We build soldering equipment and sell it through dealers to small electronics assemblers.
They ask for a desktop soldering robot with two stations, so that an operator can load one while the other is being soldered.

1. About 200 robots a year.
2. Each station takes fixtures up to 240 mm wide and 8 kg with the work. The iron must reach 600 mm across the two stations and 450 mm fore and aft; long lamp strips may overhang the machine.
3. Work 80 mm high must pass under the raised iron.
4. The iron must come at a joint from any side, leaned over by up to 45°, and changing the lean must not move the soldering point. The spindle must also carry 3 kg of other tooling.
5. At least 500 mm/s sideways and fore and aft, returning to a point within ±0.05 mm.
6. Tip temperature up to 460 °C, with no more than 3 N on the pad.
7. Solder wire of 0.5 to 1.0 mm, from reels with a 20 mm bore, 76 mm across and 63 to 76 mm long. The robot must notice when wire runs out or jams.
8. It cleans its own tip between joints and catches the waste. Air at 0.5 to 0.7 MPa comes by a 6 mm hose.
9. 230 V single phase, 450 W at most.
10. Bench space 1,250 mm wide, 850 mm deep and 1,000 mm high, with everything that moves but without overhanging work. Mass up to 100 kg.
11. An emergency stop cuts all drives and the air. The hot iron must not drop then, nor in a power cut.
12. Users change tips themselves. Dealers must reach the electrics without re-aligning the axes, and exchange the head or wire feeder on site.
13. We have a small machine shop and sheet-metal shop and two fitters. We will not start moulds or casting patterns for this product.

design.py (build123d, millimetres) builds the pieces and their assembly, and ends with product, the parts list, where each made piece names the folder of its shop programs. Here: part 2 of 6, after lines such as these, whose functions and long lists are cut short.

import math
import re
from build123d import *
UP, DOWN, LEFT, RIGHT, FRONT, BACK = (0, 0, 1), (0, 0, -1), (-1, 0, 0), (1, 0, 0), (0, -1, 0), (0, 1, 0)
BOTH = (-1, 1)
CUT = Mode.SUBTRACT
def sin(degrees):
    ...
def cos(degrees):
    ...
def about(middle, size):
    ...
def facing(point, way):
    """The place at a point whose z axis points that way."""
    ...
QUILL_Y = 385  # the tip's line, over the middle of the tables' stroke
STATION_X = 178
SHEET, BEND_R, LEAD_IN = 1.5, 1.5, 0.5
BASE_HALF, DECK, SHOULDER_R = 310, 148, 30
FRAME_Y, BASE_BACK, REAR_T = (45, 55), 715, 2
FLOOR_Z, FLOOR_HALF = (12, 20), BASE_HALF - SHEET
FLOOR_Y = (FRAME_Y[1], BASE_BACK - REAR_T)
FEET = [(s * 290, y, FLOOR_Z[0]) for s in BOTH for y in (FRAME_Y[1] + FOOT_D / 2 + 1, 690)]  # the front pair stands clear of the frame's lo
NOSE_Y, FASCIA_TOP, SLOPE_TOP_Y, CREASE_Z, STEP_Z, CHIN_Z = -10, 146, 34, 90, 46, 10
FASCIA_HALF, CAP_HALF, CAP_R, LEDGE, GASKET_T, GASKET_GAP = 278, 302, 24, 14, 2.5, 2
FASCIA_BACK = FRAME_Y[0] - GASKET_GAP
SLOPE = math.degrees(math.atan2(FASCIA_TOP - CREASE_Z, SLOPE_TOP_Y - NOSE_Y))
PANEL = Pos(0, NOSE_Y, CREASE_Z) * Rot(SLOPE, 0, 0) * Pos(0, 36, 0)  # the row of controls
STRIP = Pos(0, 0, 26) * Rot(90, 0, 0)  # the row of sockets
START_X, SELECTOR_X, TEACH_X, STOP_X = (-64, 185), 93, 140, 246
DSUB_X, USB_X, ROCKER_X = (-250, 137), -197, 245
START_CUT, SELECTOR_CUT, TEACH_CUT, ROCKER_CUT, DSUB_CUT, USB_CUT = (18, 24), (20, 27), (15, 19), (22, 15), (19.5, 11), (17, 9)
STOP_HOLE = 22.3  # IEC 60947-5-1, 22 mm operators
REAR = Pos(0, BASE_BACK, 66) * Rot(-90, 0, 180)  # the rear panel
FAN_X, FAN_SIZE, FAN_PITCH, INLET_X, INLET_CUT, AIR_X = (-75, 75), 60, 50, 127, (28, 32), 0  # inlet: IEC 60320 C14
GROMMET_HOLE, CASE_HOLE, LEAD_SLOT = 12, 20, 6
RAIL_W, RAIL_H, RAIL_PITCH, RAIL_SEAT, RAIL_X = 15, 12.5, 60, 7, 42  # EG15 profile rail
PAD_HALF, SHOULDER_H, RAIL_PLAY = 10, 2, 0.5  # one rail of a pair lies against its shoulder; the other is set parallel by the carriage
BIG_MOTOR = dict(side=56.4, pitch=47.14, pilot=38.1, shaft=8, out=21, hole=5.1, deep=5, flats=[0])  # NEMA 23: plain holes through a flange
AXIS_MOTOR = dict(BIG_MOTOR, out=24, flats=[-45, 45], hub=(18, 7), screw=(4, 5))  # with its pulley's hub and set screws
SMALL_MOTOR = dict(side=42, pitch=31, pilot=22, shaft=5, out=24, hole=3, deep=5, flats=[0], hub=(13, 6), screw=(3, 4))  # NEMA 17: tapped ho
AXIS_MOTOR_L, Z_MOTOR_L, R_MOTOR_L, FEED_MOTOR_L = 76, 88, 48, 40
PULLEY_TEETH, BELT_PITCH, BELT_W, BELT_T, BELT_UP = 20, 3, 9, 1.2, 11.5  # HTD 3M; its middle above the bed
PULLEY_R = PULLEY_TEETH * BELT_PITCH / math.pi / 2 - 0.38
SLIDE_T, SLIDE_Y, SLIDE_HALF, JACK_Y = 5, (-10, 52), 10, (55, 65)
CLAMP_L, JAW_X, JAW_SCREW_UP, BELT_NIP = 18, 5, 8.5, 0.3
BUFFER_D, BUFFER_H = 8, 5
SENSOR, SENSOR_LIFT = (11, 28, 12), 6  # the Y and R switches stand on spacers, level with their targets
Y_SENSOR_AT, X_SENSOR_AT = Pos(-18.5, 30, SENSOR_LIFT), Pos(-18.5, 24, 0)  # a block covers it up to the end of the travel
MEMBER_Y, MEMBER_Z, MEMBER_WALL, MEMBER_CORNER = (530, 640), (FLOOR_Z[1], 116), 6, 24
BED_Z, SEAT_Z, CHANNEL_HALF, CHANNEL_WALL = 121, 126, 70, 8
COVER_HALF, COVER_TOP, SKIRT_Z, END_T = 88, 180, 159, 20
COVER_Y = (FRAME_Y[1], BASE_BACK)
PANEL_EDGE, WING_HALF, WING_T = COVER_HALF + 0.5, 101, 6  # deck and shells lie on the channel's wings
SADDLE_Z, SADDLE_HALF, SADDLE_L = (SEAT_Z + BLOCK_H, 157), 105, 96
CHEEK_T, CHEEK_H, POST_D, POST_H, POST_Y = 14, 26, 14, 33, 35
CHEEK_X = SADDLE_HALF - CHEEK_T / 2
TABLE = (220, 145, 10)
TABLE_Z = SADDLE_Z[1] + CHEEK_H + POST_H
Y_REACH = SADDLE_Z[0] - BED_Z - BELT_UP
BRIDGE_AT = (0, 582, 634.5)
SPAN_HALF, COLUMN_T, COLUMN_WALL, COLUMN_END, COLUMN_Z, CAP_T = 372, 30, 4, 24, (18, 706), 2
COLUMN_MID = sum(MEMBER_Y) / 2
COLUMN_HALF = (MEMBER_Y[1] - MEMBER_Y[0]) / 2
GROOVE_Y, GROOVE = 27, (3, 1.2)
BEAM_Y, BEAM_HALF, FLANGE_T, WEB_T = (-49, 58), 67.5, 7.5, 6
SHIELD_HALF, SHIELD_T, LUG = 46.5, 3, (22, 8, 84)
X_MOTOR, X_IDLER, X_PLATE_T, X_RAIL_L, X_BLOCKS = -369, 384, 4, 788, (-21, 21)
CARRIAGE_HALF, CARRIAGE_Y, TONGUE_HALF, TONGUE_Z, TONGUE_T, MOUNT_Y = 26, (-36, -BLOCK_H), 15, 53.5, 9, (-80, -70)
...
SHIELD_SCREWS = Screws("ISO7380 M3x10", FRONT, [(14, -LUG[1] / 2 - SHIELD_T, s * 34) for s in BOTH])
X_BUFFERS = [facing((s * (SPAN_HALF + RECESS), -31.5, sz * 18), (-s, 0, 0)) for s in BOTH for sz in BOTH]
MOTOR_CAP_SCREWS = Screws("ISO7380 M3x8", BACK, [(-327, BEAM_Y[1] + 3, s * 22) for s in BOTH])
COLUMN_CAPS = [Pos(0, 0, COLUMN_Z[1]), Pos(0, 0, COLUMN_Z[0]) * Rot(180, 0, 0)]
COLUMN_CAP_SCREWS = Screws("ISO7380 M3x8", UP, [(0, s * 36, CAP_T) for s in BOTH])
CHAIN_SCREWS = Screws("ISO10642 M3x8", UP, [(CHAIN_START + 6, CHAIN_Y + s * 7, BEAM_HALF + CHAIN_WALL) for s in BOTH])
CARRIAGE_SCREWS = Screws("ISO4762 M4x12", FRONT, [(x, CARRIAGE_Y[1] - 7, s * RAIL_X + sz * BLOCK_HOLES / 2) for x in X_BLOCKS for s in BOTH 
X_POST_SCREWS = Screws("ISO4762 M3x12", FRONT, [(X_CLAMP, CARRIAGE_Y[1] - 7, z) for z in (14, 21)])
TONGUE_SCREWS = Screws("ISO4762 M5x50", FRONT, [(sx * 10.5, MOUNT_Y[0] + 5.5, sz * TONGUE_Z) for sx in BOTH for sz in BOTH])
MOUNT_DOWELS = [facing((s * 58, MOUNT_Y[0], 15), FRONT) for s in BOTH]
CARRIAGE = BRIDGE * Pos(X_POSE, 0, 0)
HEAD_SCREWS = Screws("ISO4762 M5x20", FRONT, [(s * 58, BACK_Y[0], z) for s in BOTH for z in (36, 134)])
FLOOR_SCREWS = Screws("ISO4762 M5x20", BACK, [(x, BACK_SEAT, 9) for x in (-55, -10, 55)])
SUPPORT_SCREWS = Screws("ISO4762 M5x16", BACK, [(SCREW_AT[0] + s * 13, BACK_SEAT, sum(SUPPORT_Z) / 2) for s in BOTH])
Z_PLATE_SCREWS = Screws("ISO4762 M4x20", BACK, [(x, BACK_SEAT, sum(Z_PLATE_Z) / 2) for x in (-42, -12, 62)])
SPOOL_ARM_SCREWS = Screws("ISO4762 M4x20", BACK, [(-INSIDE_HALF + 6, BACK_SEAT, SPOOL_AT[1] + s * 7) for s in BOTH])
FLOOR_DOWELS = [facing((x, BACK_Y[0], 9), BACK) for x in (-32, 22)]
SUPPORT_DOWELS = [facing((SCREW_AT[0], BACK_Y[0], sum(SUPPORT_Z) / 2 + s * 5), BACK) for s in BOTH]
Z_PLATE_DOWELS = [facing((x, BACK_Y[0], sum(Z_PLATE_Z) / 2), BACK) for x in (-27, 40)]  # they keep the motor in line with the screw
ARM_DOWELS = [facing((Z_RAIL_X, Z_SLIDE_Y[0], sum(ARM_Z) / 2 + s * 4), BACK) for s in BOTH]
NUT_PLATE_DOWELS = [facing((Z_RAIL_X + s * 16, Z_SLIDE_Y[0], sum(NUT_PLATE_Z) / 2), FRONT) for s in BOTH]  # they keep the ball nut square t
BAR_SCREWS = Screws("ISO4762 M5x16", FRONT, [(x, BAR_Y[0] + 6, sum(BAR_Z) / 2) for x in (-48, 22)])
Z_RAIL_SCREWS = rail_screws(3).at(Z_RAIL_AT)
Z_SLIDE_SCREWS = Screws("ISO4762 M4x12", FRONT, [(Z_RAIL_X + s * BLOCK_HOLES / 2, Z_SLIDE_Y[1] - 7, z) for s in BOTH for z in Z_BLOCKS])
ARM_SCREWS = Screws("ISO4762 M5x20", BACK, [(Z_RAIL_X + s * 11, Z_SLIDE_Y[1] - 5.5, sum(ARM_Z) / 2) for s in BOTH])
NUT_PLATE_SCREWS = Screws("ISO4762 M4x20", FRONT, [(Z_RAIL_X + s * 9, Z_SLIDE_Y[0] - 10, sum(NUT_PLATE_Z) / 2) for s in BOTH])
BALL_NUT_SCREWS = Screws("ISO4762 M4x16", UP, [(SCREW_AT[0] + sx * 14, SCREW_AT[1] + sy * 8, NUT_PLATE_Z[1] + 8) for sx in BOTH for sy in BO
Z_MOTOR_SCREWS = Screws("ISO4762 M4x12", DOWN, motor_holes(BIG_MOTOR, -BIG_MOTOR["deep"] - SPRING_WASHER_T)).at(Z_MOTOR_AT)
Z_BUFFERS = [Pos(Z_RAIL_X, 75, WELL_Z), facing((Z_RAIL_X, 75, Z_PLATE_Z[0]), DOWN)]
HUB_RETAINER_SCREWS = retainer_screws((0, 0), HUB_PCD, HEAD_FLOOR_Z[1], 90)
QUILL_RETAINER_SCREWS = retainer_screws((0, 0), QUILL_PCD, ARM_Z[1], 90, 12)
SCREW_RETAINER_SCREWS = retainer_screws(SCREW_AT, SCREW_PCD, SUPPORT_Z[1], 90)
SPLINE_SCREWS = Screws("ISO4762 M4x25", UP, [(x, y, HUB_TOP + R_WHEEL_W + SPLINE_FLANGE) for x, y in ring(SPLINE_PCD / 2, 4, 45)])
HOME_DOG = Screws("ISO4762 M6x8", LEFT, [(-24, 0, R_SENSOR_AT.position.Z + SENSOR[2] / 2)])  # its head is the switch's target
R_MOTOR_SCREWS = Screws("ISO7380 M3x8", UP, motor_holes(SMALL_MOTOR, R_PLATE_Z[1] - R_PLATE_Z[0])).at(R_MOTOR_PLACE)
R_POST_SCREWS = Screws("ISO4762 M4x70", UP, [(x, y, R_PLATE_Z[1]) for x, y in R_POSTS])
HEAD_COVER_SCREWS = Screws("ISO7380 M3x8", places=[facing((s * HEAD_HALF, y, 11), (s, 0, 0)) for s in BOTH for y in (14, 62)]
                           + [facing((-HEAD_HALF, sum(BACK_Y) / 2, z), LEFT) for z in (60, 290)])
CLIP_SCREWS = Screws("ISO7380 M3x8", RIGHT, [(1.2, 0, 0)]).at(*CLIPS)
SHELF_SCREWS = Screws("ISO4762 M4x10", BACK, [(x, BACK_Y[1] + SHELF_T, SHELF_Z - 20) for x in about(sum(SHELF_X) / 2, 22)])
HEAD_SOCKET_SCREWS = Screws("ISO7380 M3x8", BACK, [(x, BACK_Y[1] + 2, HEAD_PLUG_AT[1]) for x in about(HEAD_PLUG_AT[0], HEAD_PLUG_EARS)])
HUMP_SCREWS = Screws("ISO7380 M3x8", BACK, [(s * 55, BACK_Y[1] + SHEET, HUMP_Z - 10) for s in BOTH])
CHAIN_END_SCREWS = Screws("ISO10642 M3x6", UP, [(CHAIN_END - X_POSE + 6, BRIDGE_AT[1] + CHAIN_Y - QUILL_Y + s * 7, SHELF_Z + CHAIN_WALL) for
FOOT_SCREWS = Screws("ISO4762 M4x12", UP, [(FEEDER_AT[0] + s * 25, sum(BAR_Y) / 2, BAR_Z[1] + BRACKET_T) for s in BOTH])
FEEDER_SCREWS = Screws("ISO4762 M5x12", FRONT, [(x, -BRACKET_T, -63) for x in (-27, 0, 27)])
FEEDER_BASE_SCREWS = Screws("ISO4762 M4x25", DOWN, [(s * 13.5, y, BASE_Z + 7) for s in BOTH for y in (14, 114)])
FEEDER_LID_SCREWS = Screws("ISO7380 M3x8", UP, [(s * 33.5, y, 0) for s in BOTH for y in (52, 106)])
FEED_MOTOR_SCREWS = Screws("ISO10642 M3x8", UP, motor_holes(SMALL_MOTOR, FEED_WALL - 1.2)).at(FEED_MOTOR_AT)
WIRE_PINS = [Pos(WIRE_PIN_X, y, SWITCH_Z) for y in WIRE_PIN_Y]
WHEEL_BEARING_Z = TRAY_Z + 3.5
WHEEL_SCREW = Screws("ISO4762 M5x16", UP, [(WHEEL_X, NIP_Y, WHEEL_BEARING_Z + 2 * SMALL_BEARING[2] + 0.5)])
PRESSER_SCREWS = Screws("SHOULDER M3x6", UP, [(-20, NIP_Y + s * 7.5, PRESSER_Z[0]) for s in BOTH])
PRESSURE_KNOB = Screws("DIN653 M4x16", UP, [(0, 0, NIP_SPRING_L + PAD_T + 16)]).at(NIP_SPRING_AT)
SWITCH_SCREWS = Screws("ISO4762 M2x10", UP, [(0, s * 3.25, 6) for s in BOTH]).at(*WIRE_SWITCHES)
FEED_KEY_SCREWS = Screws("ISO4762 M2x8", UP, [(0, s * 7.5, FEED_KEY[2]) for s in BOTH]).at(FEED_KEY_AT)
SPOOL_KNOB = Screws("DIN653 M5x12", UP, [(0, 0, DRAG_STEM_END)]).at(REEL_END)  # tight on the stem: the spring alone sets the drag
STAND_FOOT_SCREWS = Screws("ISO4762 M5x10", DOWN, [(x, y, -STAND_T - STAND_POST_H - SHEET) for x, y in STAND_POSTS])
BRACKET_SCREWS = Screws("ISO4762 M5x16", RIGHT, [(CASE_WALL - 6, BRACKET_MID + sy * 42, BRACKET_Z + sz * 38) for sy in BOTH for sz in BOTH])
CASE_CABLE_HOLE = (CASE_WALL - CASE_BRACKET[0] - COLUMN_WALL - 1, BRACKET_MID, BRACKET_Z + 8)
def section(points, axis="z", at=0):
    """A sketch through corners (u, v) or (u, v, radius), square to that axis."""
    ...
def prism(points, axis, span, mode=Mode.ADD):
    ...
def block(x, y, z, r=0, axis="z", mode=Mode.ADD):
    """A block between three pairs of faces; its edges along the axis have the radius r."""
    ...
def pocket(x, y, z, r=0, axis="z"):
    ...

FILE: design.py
def rounds(places, d, span, mode=Mode.ADD):
    """A cylinder at each place or point, along its z axis."""
    with Locations(*[(p if isinstance(p, Location) else Pos(p)) * Pos(0, 0, sum(span) / 2) for p in places]):
        Cylinder(d / 2, abs(span[1] - span[0]), mode=mode)


def bores(places, d, span):
    rounds(places, d, span, CUT)


def cones(places, d, top):
    """A 90 degree countersink or lead-in, d across at the height top."""
    with Locations(*[(p if isinstance(p, Location) else Pos(p)) * Pos(0, 0, top - d / 4) for p in places]):
        Cone(0, d / 2, d / 2, mode=CUT)


def window(place, size, r=0.5, depth=8):
    """A panel cut-out, square to the place's z axis."""
    with BuildSketch(Plane(place).offset(1)) as sketch:
        RectangleRounded(*size, r)
    extrude(sketch.sketch, -depth, mode=CUT)


def slot(place, length, width, span):
    with BuildSketch(Plane(place).offset(span[0])) as sketch:
        SlotOverall(length, width)
    extrude(sketch.sketch, span[1] - span[0], mode=CUT)


def turned(profile, mode=Mode.ADD):
    """A profile of (radius, z), revolved about z."""
    revolve(section(profile, "y"), Axis.Z, mode=mode)


def sleeve(outer, inner, span, edge=0.3):
    (z0, z1), r = span, outer / 2
    turned([(inner / 2, z0), (r - edge, z0), (r, z0 + edge), (r, z1 - edge), (r - edge, z1), (inner / 2, z1)])


def folded(line, t=SHEET, r=BEND_R):
    """The section of a sheet that lies to the left of a line of corners, with bends of inner radius r."""
    points = [Vector(p) for p in line]
    ways = [(b - a).normalized() for a, b in zip(points, points[1:])]
    near, far = [], []
    for point, before, after in zip(points, ways[:1] + ways, ways + ways[-1:]):
        turn = before.cross(after).Z
        inner = point + Vector(UP).cross(before + after) * (t / (1 + before.dot(after)))
        radii = (0, 0) if abs(turn) < 1e-6 else (r + t, r) if turn > 0 else (r, r + t)
        near.append((point.X, point.Y, radii[0]))
        far.append((inner.X, inner.Y, radii[1]))
    return near + far[::-1]


def clear(screws, sunk=0, reach=None):
    """Clearance holes, with countersinks for flat heads and counterbores that rise sunk above the seats."""
    bores(screws.places, CLEARANCE[screws.d], (-(reach or screws.length), sunk))
    if screws.kind == "ISO10642":
        cones(screws.places, 2.25 * screws.d, 0)
    elif sunk:
        bores(screws.places, COUNTERBORE[screws.d], (0, sunk))


def tapped(places, d, length, through=0, above=0):
    """Tapped holes for a thread of that length: through so far, or blind with the tap's and the drill's run-out."""
    depth = through or math.ceil(length + 1.5 * PITCH[d])
    bores(places, d, (-depth, above))
    if not through:
        bores(places, d - PITCH[d], (-depth - math.ceil(2 * PITCH[d]), 0))


def tap(screws, through=0):
    tapped(screws.places, screws.d, screws.length, through)


def clinched(screws):
    bores(screws.places, CLINCH_HOLE, (-screws.length, 0))


def pilot(screws):
    """Plain holes for screws that form their own thread."""
    bores(screws.places, round(0.8 * screws.d, 1), (-screws.length - 2, 0))


def reamed(dowels):
    """Holes for dowels, reamed with both pieces screwed together: through the piece behind the joint, blind in the one before it."""
    bores(dowels, DOWEL_HOLE, (-DOWEL_L / 2 - 0.5, DOWEL_L))
    bores(dowels, 3.8, (-DOWEL_L / 2 - 1.1, 0))


def dowelled(dowels, d, length=DOWEL_L):
    """Blind reamed holes for dowels, on whichever side of the joint the piece lies."""
    bores(dowels, d, about(0, length + 1))
    bores(dowels, round(d - 0.2, 1), about(0, length + 2.2))


def sleeve_seats(sleeves, d):
    """Reamed seats for dowel sleeves round a bolt's hole, which end in the drill's point."""
    dowelled(sleeves, d, BUSH_L)
    r, floor = round(d - 0.2, 1) / 2, BUSH_L / 2 + 1.1
    point = r / math.tan(math.radians(DRILL_POINT / 2))
    with Locations(*[place * Rot(turn, 0, 0) * Pos(0, 0, floor + point / 2) for place in sleeves for turn in (0, 180)]):
        Cone(r, 0, point, mode=CUT)


def bearing_seat(at, bearing, top, bottom):
    """An H7 seat for a pair of bearings that ends at the height top, with a lead-in and a shoulder for the outer ring."""
    _, outer, width = bearing
    bores([(*at, 0)], outer, (top - 2 * width, top))
    bores([(*at, 0)], outer - 3, (bottom, top))
    cones([(*at, 0)], outer + 2 * LEAD_IN, top - BEARING_NIP)


def rail_seats():
    """The spans across a pair of rails that are milled off the extrusion's pads."""
    inner, shoulder = RAIL_X - PAD_HALF - 1, RAIL_X + RAIL_W / 2
    return (inner, shoulder), (-shoulder - RAIL_PLAY, -inner)


ORIGIN = [(0, 0, 0)]


# ================================================================ base
def arch(half, bottom, top, r):
    return [(-half, bottom), (half, bottom), (half, top, r), (-half, top, r)]


def make_floor_plate():
    with BuildPart() as p:
        block((-FLOOR_HALF, FLOOR_HALF), FLOOR_Y, FLOOR_Z, 2)
        for k in range(7):  # the rear fans draw their air in at the front and beside supplies and drivers
            for x, y in ((30 * k - 90, 95), *[(s * 166, 150 + 55 * k) for s in BOTH]):
                slot(Pos(x, y, 0) * Rot(0, 0, 90), 40, 10, FLOOR_Z)
        bores([(x, y, 0) for x, y, _ in FEET], 6, FLOOR_Z)
        clear(MEMBER_SCREWS)
        for screws in (UNIT_SCREWS, DUCT_SCREWS, BOARD_SCREWS, EARTH_SCREW):
            tap(screws, 20)
        for screws in (FRAME_SCREWS, REAR_SCREWS, SHELL_SCREWS):
            tap(screws)
    return p.part


def make_front_frame():
    with BuildPart() as p:
        prism(arch(BASE_HALF, CHIN_Z, DECK, SHOULDER_R), "y", FRAME_Y)
        for s in BOTH:  # room for the controls and their leads
            pocket(about(s * 143, 258), FRAME_Y, (30, 108), 8, "y")
        for screws in (FRAME_SCREWS, CAP_SCREWS, CHANNEL_END_SCREWS.at(*STATIONS)):
            clear(screws)
    return p.part


def member_section(x):
    """The hollow extrusion of the cross member and the spacers, with a solid corner round each column bolt and its dowel sleeve."""
    (y0, y1), (z0, z1), w, c = MEMBER_Y, MEMBER_Z, MEMBER_WALL, MEMBER_CORNER
    block(x, MEMBER_Y, MEMBER_Z, 1, "x")
    prism([(y0 + c, z0 + w, 3), (y1 - c, z0 + w, 3), (y1 - c, z0 + c, 6), (y1 - w, z0 + c, 3), (y1 - w, z1 - c, 3), (y1 - c, z1 - c, 6),
           (y1 - c, z1 - w, 3), (y0 + c, z1 - w, 3), (y0 + c, z1 - c, 6), (y0 + w, z1 - c, 3), (y0 + w, z0 + c, 3), (y0 + c, z0 + c, 6)], "x", x, CUT)


def make_cross_member():
    with BuildPart() as p:
        member_section((-BASE_HALF, BASE_HALF))
        for x in (-105, 0, 105):  # cables and cooling air
            pocket(about(x, 70), MEMBER_Y, about(sum(MEMBER_Z) / 2, 40), 10, "y")
        tap(COLUMN_BOLTS)
        tap(MEMBER_SCREWS, 20)
        tap(CHANNEL_SCREWS.at(*STATIONS), 20)
        dowelled([station * place for station in STATIONS for place in CHANNEL_DOWELS], DOWEL_HOLE)
        sleeve_seats(COLUMN_DOWELS, BUSH_SLIP)
    return p.part


def make_spacer():
    with BuildPart() as p:
        member_section((0, SPAN_HALF - BASE_HALF))
        bores([facing((0, y, z), RIGHT) for y, z in PORTS], CLEARANCE[8], (0, SPAN_HALF - BASE_HALF))
        sleeve_seats(SPACER_DOWELS, BUSH_HOLE)
    return p.part


def make_deck():
    """The hood is in three, parted under the Y covers' skirts, so that the electrics are reached with the axes in place."""
    with BuildPart() as p:
        block(about(0, 2 * (STATION_X - PANEL_EDGE)), COVER_Y, (DECK - SHEET, DECK))
        clear(DECK_SCREWS)
        clear(STAND_FOOT_SCREWS.at(CLEANER))
        bores([HOSE_HOLE], GROMMET_HOLE, (-5, 0))  # the cleaner's air hose
    return p.part


def make_right_shell():
    with BuildPart() as p:
        prism(folded([(BASE_HALF, FLOOR_Z[0]), (BASE_HALF, DECK), (STATION_X + PANEL_EDGE, DECK)], r=SHOULDER_R - SHEET), "y", COVER_Y)
        pocket((0, BASE_HALF), about(COLUMN_MID, 2 * COLUMN_HALF + 1), (0, MEMBER_Z[1] + 0.5), 0.5, "x")
        clear(DECK_SCREWS)
        clear(SHELL_SCREWS)
    return p.part


def make_left_shell():
    with BuildPart() as p:
        add(make_right_shell())
        mirror(about=Plane.YZ, mode=Mode.REPLACE)
    return p.part


def grille(place):
    """A fan's slots, too narrow for a finger, and its screw holes."""
    for k in range(-3, 4):
        slot(place * Pos(0, 7 * k, 0), 52 - 3 * k * k, 4, (-3, 1))
    clear(FAN_SCREWS.at(place))


def make_rear_panel():
    with BuildPart() as p:
        prism(arch(BASE_HALF - 2, FLOOR_Z[0], DECK - 2, SHOULDER_R - 2), "y", (FLOOR_Y[1], BASE_BACK))
        for s in BOTH:
            block(about(s * STATION_X, 2 * COVER_HALF), (FLOOR_Y[1], BASE_BACK), (DECK - 3, DECK - 0.5))
        for place in REAR_FANS:
            grille(place)
        window(REAR * Pos(INLET_X, 0, 0), INLET_CUT)
        bores([REAR * Pos(AIR_X, 0, 0)], 14.2, (-3, 1))
        for screws in (REAR_SCREWS, REAR_TOP_SCREWS.at(*STATIONS), BOND_SCREW.at(REAR_BOND)):
            clear(screws)
    return p.part


def make_fascia():
    with BuildPart() as p:
        prism(folded([(FASCIA_BACK, FASCIA_TOP), (SLOPE_TOP_Y, FASCIA_TOP), (NOSE_Y, CREASE_Z), (NOSE_Y, STEP_Z), (29, STEP_Z)]), "x", (-FASCIA_HALF, FASCIA_HALF))
        for x, size in [(x, START_CUT) for x in START_X] + [(SELECTOR_X, SELECTOR_CUT), (TEACH_X, TEACH_CUT)]:
            window(PANEL * Pos(x, 0, 0), size)
        bores([PANEL * Pos(STOP_X, 0, 0)], STOP_HOLE, (-3, 1))
        clear(FASCIA_SCREWS)
        clear(BOND_SCREW.at(FASCIA_BOND))
    return p.part


def make_socket_strip():
    with BuildPart() as p:
        prism(folded([(0, STEP_Z), (0, CHIN_Z), (FASCIA_BACK, CHIN_Z)]), "x", (-FASCIA_HALF, FASCIA_HALF))
        for x, size in [(x, DSUB_CUT) for x in DSUB_X] + [(USB_X, USB_CUT), (ROCKER_X, ROCKER_CUT)]:
            window(STRIP * Pos(x, 0, 0), size)
        for screws in (DSUB_SCREWS, USB_SCREWS, STRIP_SCREWS, BOND_SCREW.at(STRIP_BOND)):
            clear(screws)
    return p.part


def make_right_end_cap():
    inner_top, inner_nose = FASCIA_TOP - SHEET, NOSE_Y + SHEET
    mitre = SHEET * math.tan(math.radians(SLOPE / 2)), SHEET * math.tan(math.radians(45 - SLOPE / 2))
    with BuildPart() as p:
        prism([(FASCIA_BACK, CHIN_Z), (FASCIA_BACK, FASCIA_TOP), (SLOPE_TOP_Y, FASCIA_TOP, 3), (NOSE_Y, CREASE_Z, 3), (NOSE_Y, STEP_Z, 3), (0, STEP_Z), (0, CHIN_Z, 3)],
              "x", (FASCIA_HALF, CAP_HALF))
        prism(arch(CAP_HALF, 0, FASCIA_TOP, CAP_R), "y", (NOSE_Y, FASCIA_BACK), Mode.INTERSECT)
        # Ledges that carry the fascia and the strip
        ledge = (FASCIA_HALF - LEDGE, FASCIA_HALF)
        prism([(FASCIA_BACK, STEP_Z + SHEET), (FASCIA_BACK, 60), (0, 60), (0, CREASE_Z - 6), (inner_nose, CREASE_Z - 6), (inner_nose, STEP_Z + SHEET, 2)], "x", ledge)
        prism([(FASCIA_BACK, inner_top), (SLOPE_TOP_Y + mitre[0], inner_top, 2), (inner_nose, CREASE_Z - mitre[1], 2), (inner_nose, CREASE_Z - 6), (0, CREASE_Z - 6),
               (FASCIA_BACK, inner_top - 7)], "x", (FASCIA_HALF - 5, FASCIA_HALF))
        block(ledge, (28, FASCIA_BACK), (CHIN_Z + SHEET, CHIN_Z + 14))
        pocket((FASCIA_HALF + 3, CAP_HALF - 3), (3, FASCIA_BACK), (44, 88), 2, "y")
        for screws in (FASCIA_SCREWS, STRIP_SCREWS, CAP_SCREWS):
            pilot(screws)
    return p.part


def make_left_end_cap():
    with BuildPart() as p:
        add(make_right_end_cap())
        mirror(about=Plane.YZ, mode=Mode.REPLACE)
    return p.part


def make_fascia_gasket():  # squeezed by a fifth
    span = (FRAME_Y[0] - GASKET_T, FRAME_Y[0])
    with BuildPart() as p:
        prism(arch(CAP_HALF + 2, CHIN_Z, FASCIA_TOP + 1.5, CAP_R + 2), "y", span)
        pocket((-FASCIA_HALF, FASCIA_HALF), span, (CHIN_Z + 14, FASCIA_TOP - 12), 10, "y")
        bores(FRAME_SCREWS.places, COUNTERBORE[4], (0, GASKET_T))
        clear(CAP_SCREWS)
    return p.part


# ================================================================ belt drives
def make_idler_slide():
    with BuildPart() as p:
        block((-SLIDE_HALF, SLIDE_HALF), SLIDE_Y, (0, SLIDE_T), 2)
        rounds(ORIGIN, 6.8, (SLIDE_T, BELT_UP - SMALL_BEARING[2]))
        tap(IDLER_SCREW, 20)
        for place in SLIDE_SCREWS.places:
            slot(place * Rot(0, 0, 90), 8.5, CLEARANCE[4], (-SLIDE_T, 0))
    return p.part


def make_jack_block():
    with BuildPart() as p:
        block((-12, 12), JACK_Y, (0, SLIDE_T), 1)
        clear(JACK_BLOCK_SCREWS)
        tap(JACK_SCREW, 16)
    return p.part


def belt_post(reach):
    """Hangs from a carriage, reach above the belt's middle, and backs the belt."""
    with BuildPart() as p:
        block((PULLEY_R + BELT_T, 24.5), about(0, CLAMP_L), (-5, reach), 1)
        tapped([(x, 0, reach) for x in (14, 21)], 3, 5)
        tap(JAW_SCREWS, 22)
    return p.part


def make_y_belt_post():
    return belt_post(Y_REACH)


def make_x_belt_post():
    return belt_post(X_REACH)


def make_belt_jaw():
    face = PULLEY_R + BELT_NIP
    with BuildPart() as p:
        block((JAW_X, face), about(0, CLAMP_L), (-5, 12))
        block((JAW_X, PULLEY_R + BELT_T), about(0, CLAMP_L), (6, 12))
        for k in range(6):  # grooves for the belt's teeth
            pocket((face - 1.2, face), about(BELT_PITCH * (k - 2.5), 2), (-8, 5.8), 0.99, "x")
        clear(JAW_SCREWS)
    return p.part


def drive_bed(idler_at, sensor_at, sensor_screws=SENSOR_SCREWS):
    """Tapped holes in the bed for an idler's slide, its jack and the home switch."""
    for screws in (SLIDE_SCREWS, JACK_BLOCK_SCREWS, sensor_screws.at(sensor_at)):
        tap(screws.at(idler_at), 16 + SENSOR_LIFT)
    bores([idler_at * sensor_at * Pos(0, 26, 0)], 7, (-WEB_T - SENSOR_LIFT, 0))  # the switch's lead


# ================================================================ Y axes
def y_channel_stock():
    wall, top, pad = CHANNEL_HALF - CHANNEL_WALL, DECK - SHEET, SEAT_Z + SHOULDER_H
    half = [(CHANNEL_HALF, MEMBER_Z[1], 0.5), (CHANNEL_HALF, top - WING_T, 2), (WING_HALF, top - WING_T, 0.5), (WING_HALF, top, 0.5), (COVER_HALF, top, 0), (COVER_HALF, DECK, 0.5),
            (wall, DECK, 0.5), (wall, BED_Z, 1), (RAIL_X + PAD_HALF, BED_Z, 1), (RAIL_X + PAD_HALF, pad, 0.5), (RAIL_X - PAD_HALF, pad, 0.5), (RAIL_X - PAD_HALF, BED_Z, 1)]
    with BuildPart() as p:
        prism(half + [(-x, z, r) for x, z, r in half[::-1]], "y", FLOOR_Y)
    return p.part


def make_y_channel():
    with BuildPart() as p:
        add(y_channel_stock())
        for seat in rail_seats():
            pocket(seat, FLOOR_Y, (SEAT_Z, SEAT_Z + SHOULDER_H))
        bores([Y_MOTOR_AT], BIG_MOTOR["pilot"] + 0.1, (0, BED_Z - MEMBER_Z[1]))
        bores(CHANNEL_DOWELS, DOWEL_SLIP, (0, BED_Z - MEMBER_Z[1]))
        clear(Y_MOTOR_SCREWS)
        clear(CHANNEL_SCREWS)
        tap(Y_RAIL_SCREWS, 20)
        tap(DECK_SCREWS.seen_from(STATIONS[0]), 10)
        drive_bed(Y_IDLER_AT, Y_SENSOR_AT, RAISED_SENSOR_SCREWS)
        for screws in (CHANNEL_END_SCREWS, REAR_TOP_SCREWS, END_SCREWS.at(*END_BLOCKS)):
            tap(screws)
    return p.part


def make_end_block():
    with BuildPart() as p:
        prism(arch(COVER_HALF - SHEET, 0, END_BLOCK_H, BEND_R), "y", (0, END_T))
        clear(END_SCREWS, END_BLOCK_H)
        tap(COVER_SCREWS)
        tapped(END_BUFFERS, 3, BUFFER_H)
    return p.part


def make_y_cover():
    with BuildPart() as p:
        prism(folded([(COVER_HALF, SKIRT_Z), (COVER_HALF, COVER_TOP), (-COVER_HALF, COVER_TOP), (-COVER_HALF, SKIRT_Z)]), "y", COVER_Y)
        clear(COVER_SCREWS.at(*END_BLOCKS))
    return p.part


def make_saddle():
    with BuildPart() as p:
        block((-SADDLE_HALF, SADDLE_HALF), about(0, SADDLE_L), SADDLE_Z, 3)
        for screws in (SADDLE_SCREWS, Y_POST_SCREWS, CHEEK_SCREWS.at(*CHEEKS)):
            clear(screws)
    return p.part


def make_cheek():
    with BuildPart() as p:
        block(about(0, CHEEK_T), about(0, SADDLE_L), (0, CHEEK_H), 3)
        tap(CHEEK_SCREWS)
        tap(TABLE_SCREWS)
    return p.part


def make_table_post():
    with BuildPart() as p:
        sleeve(POST_D, CLEARANCE[5], (0, POST_H))
    return p.part


def make_fixture_plate():
    with BuildPart() as p:
        block(about(0, TABLE[0]), about(0, TABLE[1]), (0, TABLE[2]), 2)
        clear(TABLE_SCREWS.at(*CHEEKS).seen_from(Pos(0, 0, TABLE_Z)))
        with GridLocations(50, 50, 4, 3):  # M4 for the fixtures
            Hole(2, TABLE[2])
        bores([(s * CHEEK_X, 0, 0) for s in BOTH], 5.01, (0, TABLE[2]))  # H7, for 5 mm locating pins
    return p.part


# ================================================================ bridge
def column(side):
    """The extrusion with the holes that both columns have; side is -1 on the left."""
    here, inner = COLUMNS[side > 0], -side * COLUMN_T / 2
    block(about(0, COLUMN_T), about(0, 2 * COLUMN_HALF), COLUMN_Z, 1.5)
    pocket(about(0, COLUMN_T - 2 * COLUMN_WALL), about(0, 2 * (COLUMN_HALF - COLUMN_END)), COLUMN_Z, 3)
    for sx in BOTH:
        for sy in BOTH:
            pocket(about(sx * COLUMN_T / 2, 2 * GROOVE[1]), about(sy * GROOVE_Y, GROOVE[0]), COLUMN_Z)
    pocket((inner, 0), about(0, 44), about(sum(MEMBER_Z) / 2, 50), 8, "x")  # the harness comes in
    pocket((inner, inner + side * RECESS), [y + BRIDGE_AT[1] - COLUMN_MID for y in RECESS_Y], about(BRIDGE_AT[2], RECESS_H), 4, "x")
    clear(COLUMN_BOLTS.seen_from(here), 12, COLUMN_T)
    clear(BEAM_BOLTS.at(BRIDGE).seen_from(here), COLUMN_T)
    clear(LUG_SCREWS.at(*LUGS).at(BRIDGE).seen_from(here), COLUMN_T)
    tapped([here.inverse() * BRIDGE * place for place in X_BUFFERS], 3, BUFFER_H)
    dowelled([here.inverse() * BRIDGE * place for place in BEAM_DOWELS], DOWEL_SLIP)
    sleeve_seats([here.inverse() * place for place in COLUMN_DOWELS], BUSH_SLIP)
    tap(COLUMN_CAP_SCREWS.at(*COLUMN_CAPS))


def make_left_column():
    floor = COLUMN_WALL - COLUMN_T / 2
    with BuildPart() as p:
        column(-1)
        # Room for the X motor and the harness under it
        pocket((floor, COLUMN_T), (-29, COLUMN_HALF + 10), about(BRIDGE_AT[2], 69), 6, "x")
        pocket((0, COLUMN_T), (3, 29), (BRIDGE_AT[2] - 46, BRIDGE_AT[2]), 6, "x")
    return p.part


def make_right_column():
    with BuildPart() as p:
        column(1)
        pocket((-COLUMN_T, 0), about(0, 58), about(BRIDGE_AT[2], 36), 6, "x")  # the X idler and the iron's lead
        tap(BRACKET_SCREWS.at(CONTROLLER).seen_from(COLUMNS[1]))
        bores([COLUMNS[1].inverse() * CONTROLLER * facing(CASE_CABLE_HOLE, RIGHT)], CASE_HOLE, (0, 10))
    return p.part


def make_column_cap():
    with BuildPart() as p:
        block(about(0, COLUMN_T), about(0, 2 * COLUMN_HALF), (0, CAP_T), 1.5)
        clear(COLUMN_CAP_SCREWS)
    return p.part


def beam_stock():
    (front, back), inside, span = BEAM_Y, BEAM_HALF - FLANGE_T, (-SPAN_HALF, SPAN_HALF)
    outer = [(back, BEAM_HALF, 1), (front, BEAM_HALF, 1), (front, inside, 1), (0, inside, 0.5),
             (0, RAIL_X + PAD_HALF, 0.5), (-SHOULDER_H, RAIL_X + PAD_HALF, 0.5), (-SHOULDER_H, RAIL_X - PAD_HALF, 0.5), (0, RAIL_X - PAD_HALF, 0)]
    void = [(back - 4, 46, 2), (39, 46, 4), (39, inside, 2), (21, inside, 2), (21, 46, 4), (10, 46, 1), (10, 34, 1), (WEB_T, 34, 1)]
    with BuildPart() as p:
        prism(outer + [(y, -z, r) for y, z, r in outer[::-1]], "x", span)
        prism(void + [(y, -z, r) for y, z, r in void[::-1]], "x", span, CUT)
    return p.part

def make_beam():
    with BuildPart() as p:
        add(beam_stock())
        for seat in rail_seats():
            pocket((-SPAN_HALF, SPAN_HALF), (-SHOULDER_H, 0), seat)
        pocket((-SPAN_HALF - 10, -340), (0, BEAM_Y[1]), (-30, 30), 6, "y")  # the X motor
        pocket((CHAIN_START - 35, CHAIN_START - 7), about(CHAIN_Y, 28), (40, BEAM_HALF), 6)  # the harness goes up to the chain
        tap(X_RAIL_SCREWS, 19)
        tap(BEAM_BOLTS)
        dowelled(BEAM_DOWELS, DOWEL_HOLE)
        tap(X_PLATE_SCREWS, 14)
        tap(MOTOR_CAP_SCREWS, 12)
        tap(CHAIN_SCREWS, 14)
        drive_bed(X_IDLER_AT, X_SENSOR_AT)
    return p.part


def make_beam_cover():
    front, back, span = BEAM_Y[0], BEAM_Y[0] + SHIELD_T, about(0, 2 * SPAN_HALF - 1)
    half = [(front, SHIELD_HALF, 1), (front + 8, SHIELD_HALF, 0.5), (front + 8, SHIELD_HALF - 2.5, 0.5), (back, SHIELD_HALF - 2.5, 0.5)]
    with BuildPart() as p:
        prism(half + [(y, -z, r) for y, z, r in half[::-1]], "x", span)
        for k in range(6):
            pocket(span, (front, front + 0.7), about(-1 - 5 * k, 2))
        clear(SHIELD_SCREWS.at(*LUGS))
    return p.part


def make_cover_lug():
    with BuildPart() as p:
        block((0, LUG[0]), about(0, LUG[1]), about(0, LUG[2]), 1, "y")
        tap(LUG_SCREWS)
        tap(SHIELD_SCREWS, 12)
    return p.part


def make_x_motor_plate():
    with BuildPart() as p:
        block((X_MOTOR - 28.5, -305), (-X_PLATE_T, 0), (-33, 33), 6, "y")
        bores([X_MOTOR_AT], BIG_MOTOR["pilot"] + 0.1, (0, X_PLATE_T))
        tap(X_MOTOR_SCREWS, 12)
        clear(X_PLATE_SCREWS)
    return p.part


def make_x_motor_cap():
    back, left = BEAM_Y[1], -SPAN_HALF - COLUMN_T
    with BuildPart() as p:
        block((left, -335), (back, AXIS_MOTOR_L + 6), (-38, 38), 5, "y")
        block((left, -320), (back, back + 3), (-38, 38), 5, "y")
        pocket((left + 2.5, -337.5), (back, AXIS_MOTOR_L + 3.5), (-35.5, 35.5), 2.5, "y")
        clear(MOTOR_CAP_SCREWS)
    return p.part


def make_x_carriage():
    with BuildPart() as p:
        block((-CARRIAGE_HALF, CARRIAGE_HALF), CARRIAGE_Y, about(0, 2 * TONGUE_Z + 11), 2, "y")
        for sx in BOTH:
            for sz in BOTH:
                pocket(about(sx * CARRIAGE_HALF, 19), (CARRIAGE_Y[0], CARRIAGE_Y[1] - 7), about(sz * 60, 19), 4.4, "y")
        pocket((-CARRIAGE_HALF, CARRIAGE_HALF), (CARRIAGE_Y[1] - 1.5, CARRIAGE_Y[1]), about(0, AXIS_MOTOR["hub"][0] + 1))  # it passes over the pulley's hub
        clear(CARRIAGE_SCREWS, 6)
        clear(X_POST_SCREWS, 6)
        tap(TONGUE_SCREWS, 52)
    return p.part


def make_tongue():
    with BuildPart() as p:
        block((-TONGUE_HALF, TONGUE_HALF), (MOUNT_Y[1], CARRIAGE_Y[0]), about(0, TONGUE_T), 1, "y")
        clear(TONGUE_SCREWS.seen_from(Pos(0, 0, TONGUE_Z)))
    return p.part


def make_head_mount():
    with BuildPart() as p:
        block((-66, 66), MOUNT_Y, (-62, 72), 4, "y")
        pocket((-44, 44), MOUNT_Y, (-36, 36), 10, "y")
        clear(TONGUE_SCREWS, 6)
        tap(HEAD_SCREWS.at(HEAD).seen_from(CARRIAGE), 24)
        bores(MOUNT_DOWELS, DOWEL_HOLE, (-DOWEL_L, 0))
    return p.part


# ================================================================ head
def head_plan(inset, back):
    """The head's chamfered outline, so far inside the cover's face."""
    half, front, cut, r = HEAD_HALF - inset, HEAD_FRONT + inset, HEAD_CHAMFER - inset * (2 - math.sqrt(2)), HEAD_R + SHEET - inset
    return [(-half, back), (-half, front + cut, r), (cut - half, front, r), (half - cut, front, r), (half, front + cut, r), (half, back)]


def make_head_back():
    with BuildPart() as p:
        block((-INSIDE_HALF, INSIDE_HALF), BACK_Y, (BAR_Z[0], HEAD_H - 2), 2, "y")
        pocket(about(HEAD_PLUG_AT[0], HEAD_PLUG[0] + 2), BACK_Y, about(HEAD_PLUG_AT[1], HEAD_PLUG[1] + 4), 6, "y")
        pocket((2, 44), BACK_Y, (32, 146), 8, "y")
        clear(HEAD_SCREWS)
        for screws in (FLOOR_SCREWS, SUPPORT_SCREWS, Z_PLATE_SCREWS, SPOOL_ARM_SCREWS):
            clear(screws, 6)
        for screws in (BAR_SCREWS, Z_RAIL_SCREWS, SENSOR_SCREWS.at(Z_SENSOR_AT), SHELF_SCREWS, HEAD_SOCKET_SCREWS, HUMP_SCREWS):
            tap(screws, 24)
        tap(HEAD_COVER_SCREWS)
        tap(CLIP_SCREWS)
        reamed(FLOOR_DOWELS + SUPPORT_DOWELS + Z_PLATE_DOWELS)
        bores([HEAD.inverse() * CARRIAGE * place for place in MOUNT_DOWELS], DOWEL_SLIP, (0, DOWEL_L))
    return p.part


def make_head_floor():
    bottom, top = HEAD_FLOOR_Z
    with BuildPart() as p:
        prism(head_plan(SHEET, BACK_Y[0]), "z", HEAD_FLOOR_Z)
        pocket((-54, 6), (44, 102), (WELL_Z, top), 8)  # slide, guide block and ball nut sink in while the buffer gives
        bores([(*SCREW_AT, 0)], 28, (SCREW_Z[0] - 2, top))
        bores(ORIGIN, HUB_PCD + 9, (top - BEARING_NIP, top))
        bores(ORIGIN, HUB_NUT[0] + 10, (bottom, bottom + 4))  # room for the lock nut's socket
        bearing_seat((0, 0), HUB_BEARING, top, bottom)
        for screws in (FLOOR_SCREWS, HEAD_COVER_SCREWS, HUB_RETAINER_SCREWS, RAISED_SENSOR_SCREWS.at(R_SENSOR_AT)):
            tap(screws)
        tap(R_POST_SCREWS, 80)
        reamed(FLOOR_DOWELS)
        tapped(Z_BUFFERS[:1], 3, BUFFER_H, 20)
    return p.part


def make_cross_bar():
    with BuildPart() as p:
        block(BAR_X, BAR_Y, BAR_Z, 1)
        clear(BAR_SCREWS, 7)
        tap(FOOT_SCREWS, 22)
        bores([facing((x, BAR_Y[0], sum(BAR_Z) / 2), BACK) for x in (-71, -13, 45)], 4, (0, 12))  # M4 for a camera or fume nozzle
    return p.part


def make_screw_support():
    with BuildPart() as p:
        prism([(SCREW_AT[0] + s * 20, y, r) for s, y, r in ((-1, BACK_Y[0], 1), (-1, SCREW_AT[1] - 20, 12), (1, SCREW_AT[1] - 20, 12), (1, BACK_Y[0], 1))],
              "z", (SUPPORT_Z[0], SUPPORT_Z[1] - BEARING_NIP))
        bearing_seat(SCREW_AT, SCREW_BEARING, SUPPORT_Z[1], SUPPORT_Z[0])
        tap(SCREW_RETAINER_SCREWS)
        tap(SUPPORT_SCREWS)
        reamed(SUPPORT_DOWELS)
    return p.part


def retainer(bearing, pcd):
    with BuildPart() as p:
        with BuildSketch():
            Circle(pcd / 2 + 4)
            Circle(bearing[1] / 2 - 1.5, mode=CUT)
            with PolarLocations(pcd / 2, 3, 90):
                Circle(CLEARANCE[3] / 2, mode=CUT)
        extrude(amount=RETAINER_T)
    return p.part


def make_screw_retainer():
    return retainer(SCREW_BEARING, SCREW_PCD)


def make_hub_retainer():
    return retainer(HUB_BEARING, HUB_PCD)


def make_quill_retainer():
    return retainer(QUILL_BEARING, QUILL_PCD)


def make_z_motor_plate():
    with BuildPart() as p:
        prism([(-48, BACK_Y[0], 1), (-48, 66, 4), (-6, 66, 6), (-6, 45, 4), (67, 45, 4), (67, BACK_Y[0], 1)], "z", Z_PLATE_Z)
        bores([Z_MOTOR_AT], BIG_MOTOR["pilot"] + 0.1, (0, 8))
        tap(Z_MOTOR_SCREWS, 16)
        tap(Z_PLATE_SCREWS)
        reamed(Z_PLATE_DOWELS)
        tapped(Z_BUFFERS[1:], 3, BUFFER_H, 10)
    return p.part


def make_z_slide():
    with BuildPart() as p:
        block(Z_SLIDE_X, Z_SLIDE_Y, Z_SLIDE_Z, 2, "y")
        clear(Z_SLIDE_SCREWS, 6)
        clear(ARM_SCREWS, 6)
        tap(NUT_PLATE_SCREWS, 24)
        reamed(ARM_DOWELS + NUT_PLATE_DOWELS)
    return p.part


def make_quill_arm():
    half = QUILL_PCD / 2 + 5
    with BuildPart() as p:
        prism([(Z_SLIDE_X[0], Z_SLIDE_Y[0], 1), (Z_SLIDE_X[0], 44, 10), (-half, 14, 10), (-half, -half, 20), (half, -half, 20), (half, 20, 16), (Z_SLIDE_X[1], 44, 10),
               (Z_SLIDE_X[1], Z_SLIDE_Y[0], 1)], "z", ARM_Z)
        pocket((Z_SLIDE_X[0], half), (-half, half + 1), (HOUSING_SEAT, ARM_Z[1]))
        bores(ORIGIN, HOUSING_D + 2 * ALIGN, ARM_Z)
        tap(QUILL_RETAINER_SCREWS, 20)
        tap(ARM_SCREWS)
        reamed(ARM_DOWELS)
    return p.part


def make_quill_housing():
    """The spline nut centres it, at the bottom of the stroke, before the retainer's screws are tightened."""
    top = ARM_Z[1] - BEARING_NIP
    with BuildPart() as p:
        turned([(0, ARM_Z[0]), (HOUSING_D / 2, ARM_Z[0]), (HOUSING_D / 2, HOUSING_SEAT), (HOUSING_FLANGE / 2, HOUSING_SEAT), (HOUSING_FLANGE / 2, top), (0, top)])
        bearing_seat((0, 0), QUILL_BEARING, ARM_Z[1], ARM_Z[0])
        bores(QUILL_RETAINER_SCREWS.places, 4.2, (-6, 0))
    return p.part


def make_nut_plate():
    front, back, right = Z_SLIDE_Y[0] - 10, SCREW_AT[1] + 16, SCREW_AT[0] + 21
    with BuildPart() as p:
        prism([(Z_SLIDE_X[0], Z_SLIDE_Y[0], 1), (Z_SLIDE_X[0], front, 1), (20, front), (right, front + 2, 3), (right, back, 3), (2, back, 3), (2, Z_SLIDE_Y[0], 6)], "z", NUT_PLATE_Z)
        bores([(*SCREW_AT, 0)], BALL_NUT_D + 2 * ALIGN, NUT_PLATE_Z)
        clear(NUT_PLATE_SCREWS)
        tap(BALL_NUT_SCREWS, 24)
        reamed(NUT_PLATE_DOWELS)
    return p.part


HUB_THREAD, HUB_PITCH = (-2.5, 4.2), 1.5


def make_r_hub():
    seat, top, bore, (end, start) = HUB_BEARING[0] / 2, HEAD_FLOOR_Z[1], SPLINE_NUT_D / 2 + 0.02, HUB_THREAD
    with BuildPart() as p:
        turned([(9, end), (seat - 1.1, end), (seat, end + 1.1), (seat, start), (seat - 1.1, start), (seat - 1.1, start + 2.5),
                (seat, start + 2.5), (seat, top), (14.3, top), (14.3, 26.5), (23.5, 26.5), (24, 27), (24, HUB_TOP - 0.5), (23.5, HUB_TOP),
                (bore + LEAD_IN, HUB_TOP), (bore, HUB_TOP - LEAD_IN), (bore, 30), (9, 30)])
        tap(SPLINE_SCREWS)
        tap(HOME_DOG, 10)
    return p.part


def make_hub_spacer():  # bears on the inner ring only
    with BuildPart() as p:
        rounds(ORIGIN, 28.6, (0, HUB_SPACER_T))
        bores(ORIGIN, HUB_BEARING[0] + 0.1, (0, HUB_SPACER_T))
    return p.part


def make_r_motor_plate():
    with BuildPart() as p:
        prism([(27, 5, 3), (37, -16, 3), (52, -16, 3), (67, 5, 3), (67, 47, 3), (52, 58, 3), (37, 58, 3), (27, 47, 3)], "z", R_PLATE_Z)
        bores([R_MOTOR_PLACE], SMALL_MOTOR["pilot"] + 0.1, (0, 5))
        clear(R_MOTOR_SCREWS)
        for place in R_POST_SCREWS.places:  # slots set the belt's tension
            slot(place, 7.5, CLEARANCE[4], (-5, 0))
    return p.part


def make_r_motor_post():
    with BuildPart() as p:
        sleeve(10, CLEARANCE[4], (0, R_PLATE_Z[0] - HEAD_FLOOR_Z[1]))
    return p.part


def make_head_cover():
    with BuildPart() as p:
        prism(folded([corner[:2] for corner in head_plan(0, HUMP_Y)], r=HEAD_R), "z", (0, HEAD_H))
        pocket((-HEAD_HALF, HEAD_HALF), (BACK_Y[1], HUMP_Y + 5), (-5, HUMP_Z), 2, "x")
        clear(HEAD_COVER_SCREWS)
        clear(CLIP_SCREWS)
        bores([SPINDLE], SPINDLE_D + 1, (-1, 3))
        bores(LEAD_HOLES, GROMMET_HOLE, (-3, 1))
        for s, (y, z) in ((1, IRON_HOLE), (-1, FEEDER_HOLE)):  # the leads of iron and feeder slip out at the back when the cover comes off
            pocket(about(s * HEAD_HALF, 6), (y, HUMP_Y), about(z, LEAD_SLOT))
    return p.part


def make_head_top():
    with BuildPart() as p:
        prism(head_plan(SHEET, HUMP_Y), "z", (HEAD_H - SHEET, HEAD_H))
    return p.part


def make_head_rear_cover():
    with BuildPart() as p:
        prism(folded([(BACK_Y[1] + SHEET, HUMP_Z - 16), (BACK_Y[1] + SHEET, HUMP_Z), (HUMP_Y, HUMP_Z), (HUMP_Y, HEAD_H - 2)]), "x", about(0, 2 * INSIDE_HALF - 1))
        pocket((SHELF_X[0] - 2, SHELF_X[1] + 2), (HUMP_Y - 5, HUMP_Y), (SHELF_Z - SHELF_T - 1, SHELF_Z + 21), 1, "y")
        clear(HUMP_SCREWS)
    return p.part


def make_chain_shelf():
    with BuildPart() as p:
        prism(folded([(BRIDGE_AT[1] + CHAIN_Y - QUILL_Y + 22, SHELF_Z), (BACK_Y[1], SHELF_Z), (BACK_Y[1], SHELF_Z - 30)], SHELF_T, SHELF_T), "x", SHELF_X)
        clear(SHELF_SCREWS)
        tap(CHAIN_END_SCREWS, 10)
    return p.part


def make_spool_arm():
    with BuildPart() as p:
        block((-INSIDE_HALF, 12 - INSIDE_HALF), (SPOOL_AT[0] - 13, BACK_Y[0]), about(SPOOL_AT[1], 26), 2, "x")
        tap(SPOOL_ARM_SCREWS)
        tapped([SPINDLE], 8, 12, 14)
    return p.part


SPINDLE_THREAD = (-11, -2.5)


def make_spool_spindle():
    r, seat, step, stem, end = SPINDLE_D / 2, SPOOL_BORE / 2 - 0.1, SPINDLE_NECK + SPINDLE_SEAT, DRAG_STEM_D / 2, SPINDLE_NECK + SPOOL_L + DRAG_STEM_END
    with BuildPart() as p:
        turned([(0, SPINDLE_THREAD[0]), (3.1, SPINDLE_THREAD[0]), (4, SPINDLE_THREAD[0] + 0.9), (4, SPINDLE_THREAD[1]), (3.1, SPINDLE_THREAD[1]), (3.1, 0), (r, 0),
                (r, SPINDLE_NECK - 2), (12, SPINDLE_NECK - 2), (12, SPINDLE_NECK), (seat, SPINDLE_NECK), (seat, step - 1), (seat - 1, step), (stem, step),
                (stem, end - 0.3), (stem - 0.3, end), (0, end)])
        tap(SPOOL_KNOB.seen_from(SPINDLE))
        bores([facing((0, 0, SPINDLE_NECK + 20), RIGHT)], 5.5, (-seat, seat))  # for a tommy bar
    return p.part


def make_drag_washer():  # felt
    with BuildPart() as p:
        with BuildSketch():
            Circle(DRAG_D / 2)
            Circle(DRAG_CUP_D / 2 + 0.1, mode=CUT)
        extrude(amount=DRAG_T)
    return p.part


def make_drag_cup():  # the spring lies in it, and presses its flange on the felt
    floor, top, r = DRAG_STEM_END - DRAG_SPRING_L, DRAG_STEM_END - DRAG_PLAY, DRAG_CUP_D / 2
    with BuildPart() as p:
        turned([(0, floor - 2), (r, floor - 2), (r, DRAG_T), (DRAG_D / 2, DRAG_T), (DRAG_D / 2, top), (0, top)])
        bores(ORIGIN, DRAG_SPRING_D + 1, (floor, top))
        bores(ORIGIN, DRAG_STEM_D + 0.2, (floor - 2, floor))
    return p.part


def make_drag_spring():
    return coil(DRAG_SPRING_D, DRAG_WIRE, DRAG_SPRING_L)


# ================================================================ feeder
def make_feeder_bracket():
    _, y, z = FEEDER_AT
    foot = BAR_Z[1] + BRACKET_T
    knee = (z - foot) / sin(FEEDER_TILT)
    start = 1 - BODY_Z
    with BuildPart() as p:
        prism(folded([(BAR_Y[1], foot), (y + knee * cos(FEEDER_TILT), foot), (y + start * cos(FEEDER_TILT), z - start * sin(FEEDER_TILT))], BRACKET_T, 6),
              "x", about(FEEDER_AT[0], 2 * FEEDER_HALF))
        clear(FOOT_SCREWS)
        clear(FEEDER_SCREWS.at(FEEDER))
    return p.part


FEEDER_PLAN = (-FEEDER_HALF, FEEDER_HALF), (0, FEEDER_L)
MOTOR_ROOM = (-34, 34), (22, 104)


def make_feeder_base():
    with BuildPart() as p:
        block(*FEEDER_PLAN, (BASE_Z, BODY_Z), 1.5)
        pocket(*MOTOR_ROOM, (BASE_Z + SHEET, BODY_Z), 6)
        bores([FEEDER_PLUG_AT], FEEDER_PLUG_D + 0.2, (-3, 0))
        clear(FEEDER_BASE_SCREWS, 8)
        tap(FEEDER_SCREWS)
    return p.part


def make_feeder_body():
    with BuildPart() as p:
        block(*FEEDER_PLAN, (BODY_Z, -LID_T), 1.5)
        pocket((-11, 11), (-10, OUTLET_Y), (TRAY_Z, 0), 5)
        pocket(about(26, 16), (0, 8), (-36, -6), 3, "y")
        # The mechanism's tray and the motor's room
        pocket((-29.5, 29.5), TRAY_Y, (TRAY_Z, 0), 4.5)
        pocket(*MOTOR_ROOM, (BODY_Z, TRAY_Z - FEED_WALL), 6)
        pocket((-29.5, -2), about(NIP_Y, PRESSER_W + 0.2), (PRESSER_Z[0], 0), 4.5)
        rounds([(WHEEL_X, NIP_Y, 0)], 9, (TRAY_Z, WHEEL_BEARING_Z - 0.5))
        with Locations(WIRE_SWITCHES[1] * Pos(-0.5, 0, (TRAY_Z - SWITCH_Z) / 2)):
            Box(7, 13, SWITCH_Z - TRAY_Z)
        (near, far), end, left, right = about(RUN_OUT_Y, 13), WIRE_PIN_Y[0] - PIN_D, WIRE_PIN_X - PIN_D, SWITCH_REACH + 4
        prism([(left, end, PIN_D), (0, end, 2), (right, near), (right, far), (left, far)], "z", (TRAY_Z, SWITCH_Z))  # under the run-out switch and its pins
        dowelled(WIRE_PINS, PIN_HOLE, PIN_L)
        bores([FEED_MOTOR_AT], SMALL_MOTOR["pilot"] + 0.1, (0, FEED_WALL))
        bores([(21, 98, TRAY_Z), (-23, 61, TRAY_Z)], 6.5, (-FEED_WALL, 0))
        bores([facing((26, 8, -32.5), BACK)], 4.2, (0, 16))
        bores([INLET], INLET_D + 0.1, (TRAY_Y[1] - FEEDER_L, 0))
        bores([OUTLET], STEM_D + 0.1, (OUTLET_Y - TRAY_Y[0], 0))
        clear(FEED_MOTOR_SCREWS)
        bores(FEED_MOTOR_SCREWS.places, 8.2, (0, 1.2))
        for screws in (WHEEL_SCREW, PRESSER_SCREWS):
            tap(screws, 20)
        tap(PRESSURE_KNOB, 16)
        for screws in (FEEDER_BASE_SCREWS, FEEDER_LID_SCREWS, SWITCH_SCREWS, FEED_KEY_SCREWS):
            tap(screws)
    return p.part


def make_feeder_lid():
    with BuildPart() as p:
        block(*FEEDER_PLAN, (-LID_T, 0), 1.5)
        pocket((-11, 11), (-10, OUTLET_Y + 4), (-LID_T, 0), 5)
        bores([(0, NIP_Y, 0)], 14, (-LID_T, 0))
        clear(FEEDER_LID_SCREWS)
    return p.part


def gear(teeth):
    """An involute wheel with a tooth on +x."""
    pitch = MODULE * teeth / 2
    base, root, tip = pitch * cos(20), pitch - 1.25 * MODULE, pitch + MODULE

    def half_width(r):
        pressure = math.acos(min(base / r, 1))
        return math.degrees((math.pi * MODULE / 2 - BACKLASH) / (2 * pitch) + math.tan(math.radians(20)) - math.radians(20) - math.tan(pressure) + pressure)

    radii = [root] + [max(base, root + 0.2) + (tip - max(base, root + 0.2)) * k / 4 for k in range(5)]
    with BuildSketch() as sketch:
        with BuildLine():
            for k in range(teeth):
                up, down, following = ([(r * cos(360 * n / teeth + s * half_width(r)), r * sin(360 * n / teeth + s * half_width(r))) for r in radii]
                                       for n, s in ((k, -1), (k, 1), (k + 1, -1)))
                for flank in (up, down):
                    Line(*flank[:2])
                    Spline(flank[1:])
                RadiusArc(up[-1], down[-1], -tip)
                RadiusArc(down[0], following[0], -root)
        make_face()
    return sketch.sketch


PINION_SCREW = Screws("ISO4026 M3x4", RIGHT, [(SMALL_MOTOR["shaft"] / 2 - 0.5 + 4, 0, GEAR_W + 3.5)])
FEED_WHEEL_H = 15.5


def make_feed_pinion():
    with BuildPart() as p:
        extrude(gear(FEED_TEETH[0]), GEAR_W, dir=UP)
        rounds(ORIGIN, 12, (GEAR_W, GEAR_W + 7))
        bores(ORIGIN, SMALL_MOTOR["shaft"] + 0.02, (0, GEAR_W + 7))
        tap(PINION_SCREW, 6)
    return p.part


def make_feed_wheel():  # knurled where it grips the wire
    with BuildPart() as p:
        extrude(gear(FEED_TEETH[1]), GEAR_W, dir=UP)
        rounds(ORIGIN, FEED_WHEEL_D, (GEAR_W, FEED_WHEEL_H))
        bores(ORIGIN, SMALL_SEAT, (3, FEED_WHEEL_H))
        bores(ORIGIN, 9.5, (0, 3))
        cones(ORIGIN, SMALL_SEAT + 0.6, FEED_WHEEL_H)
    return p.part
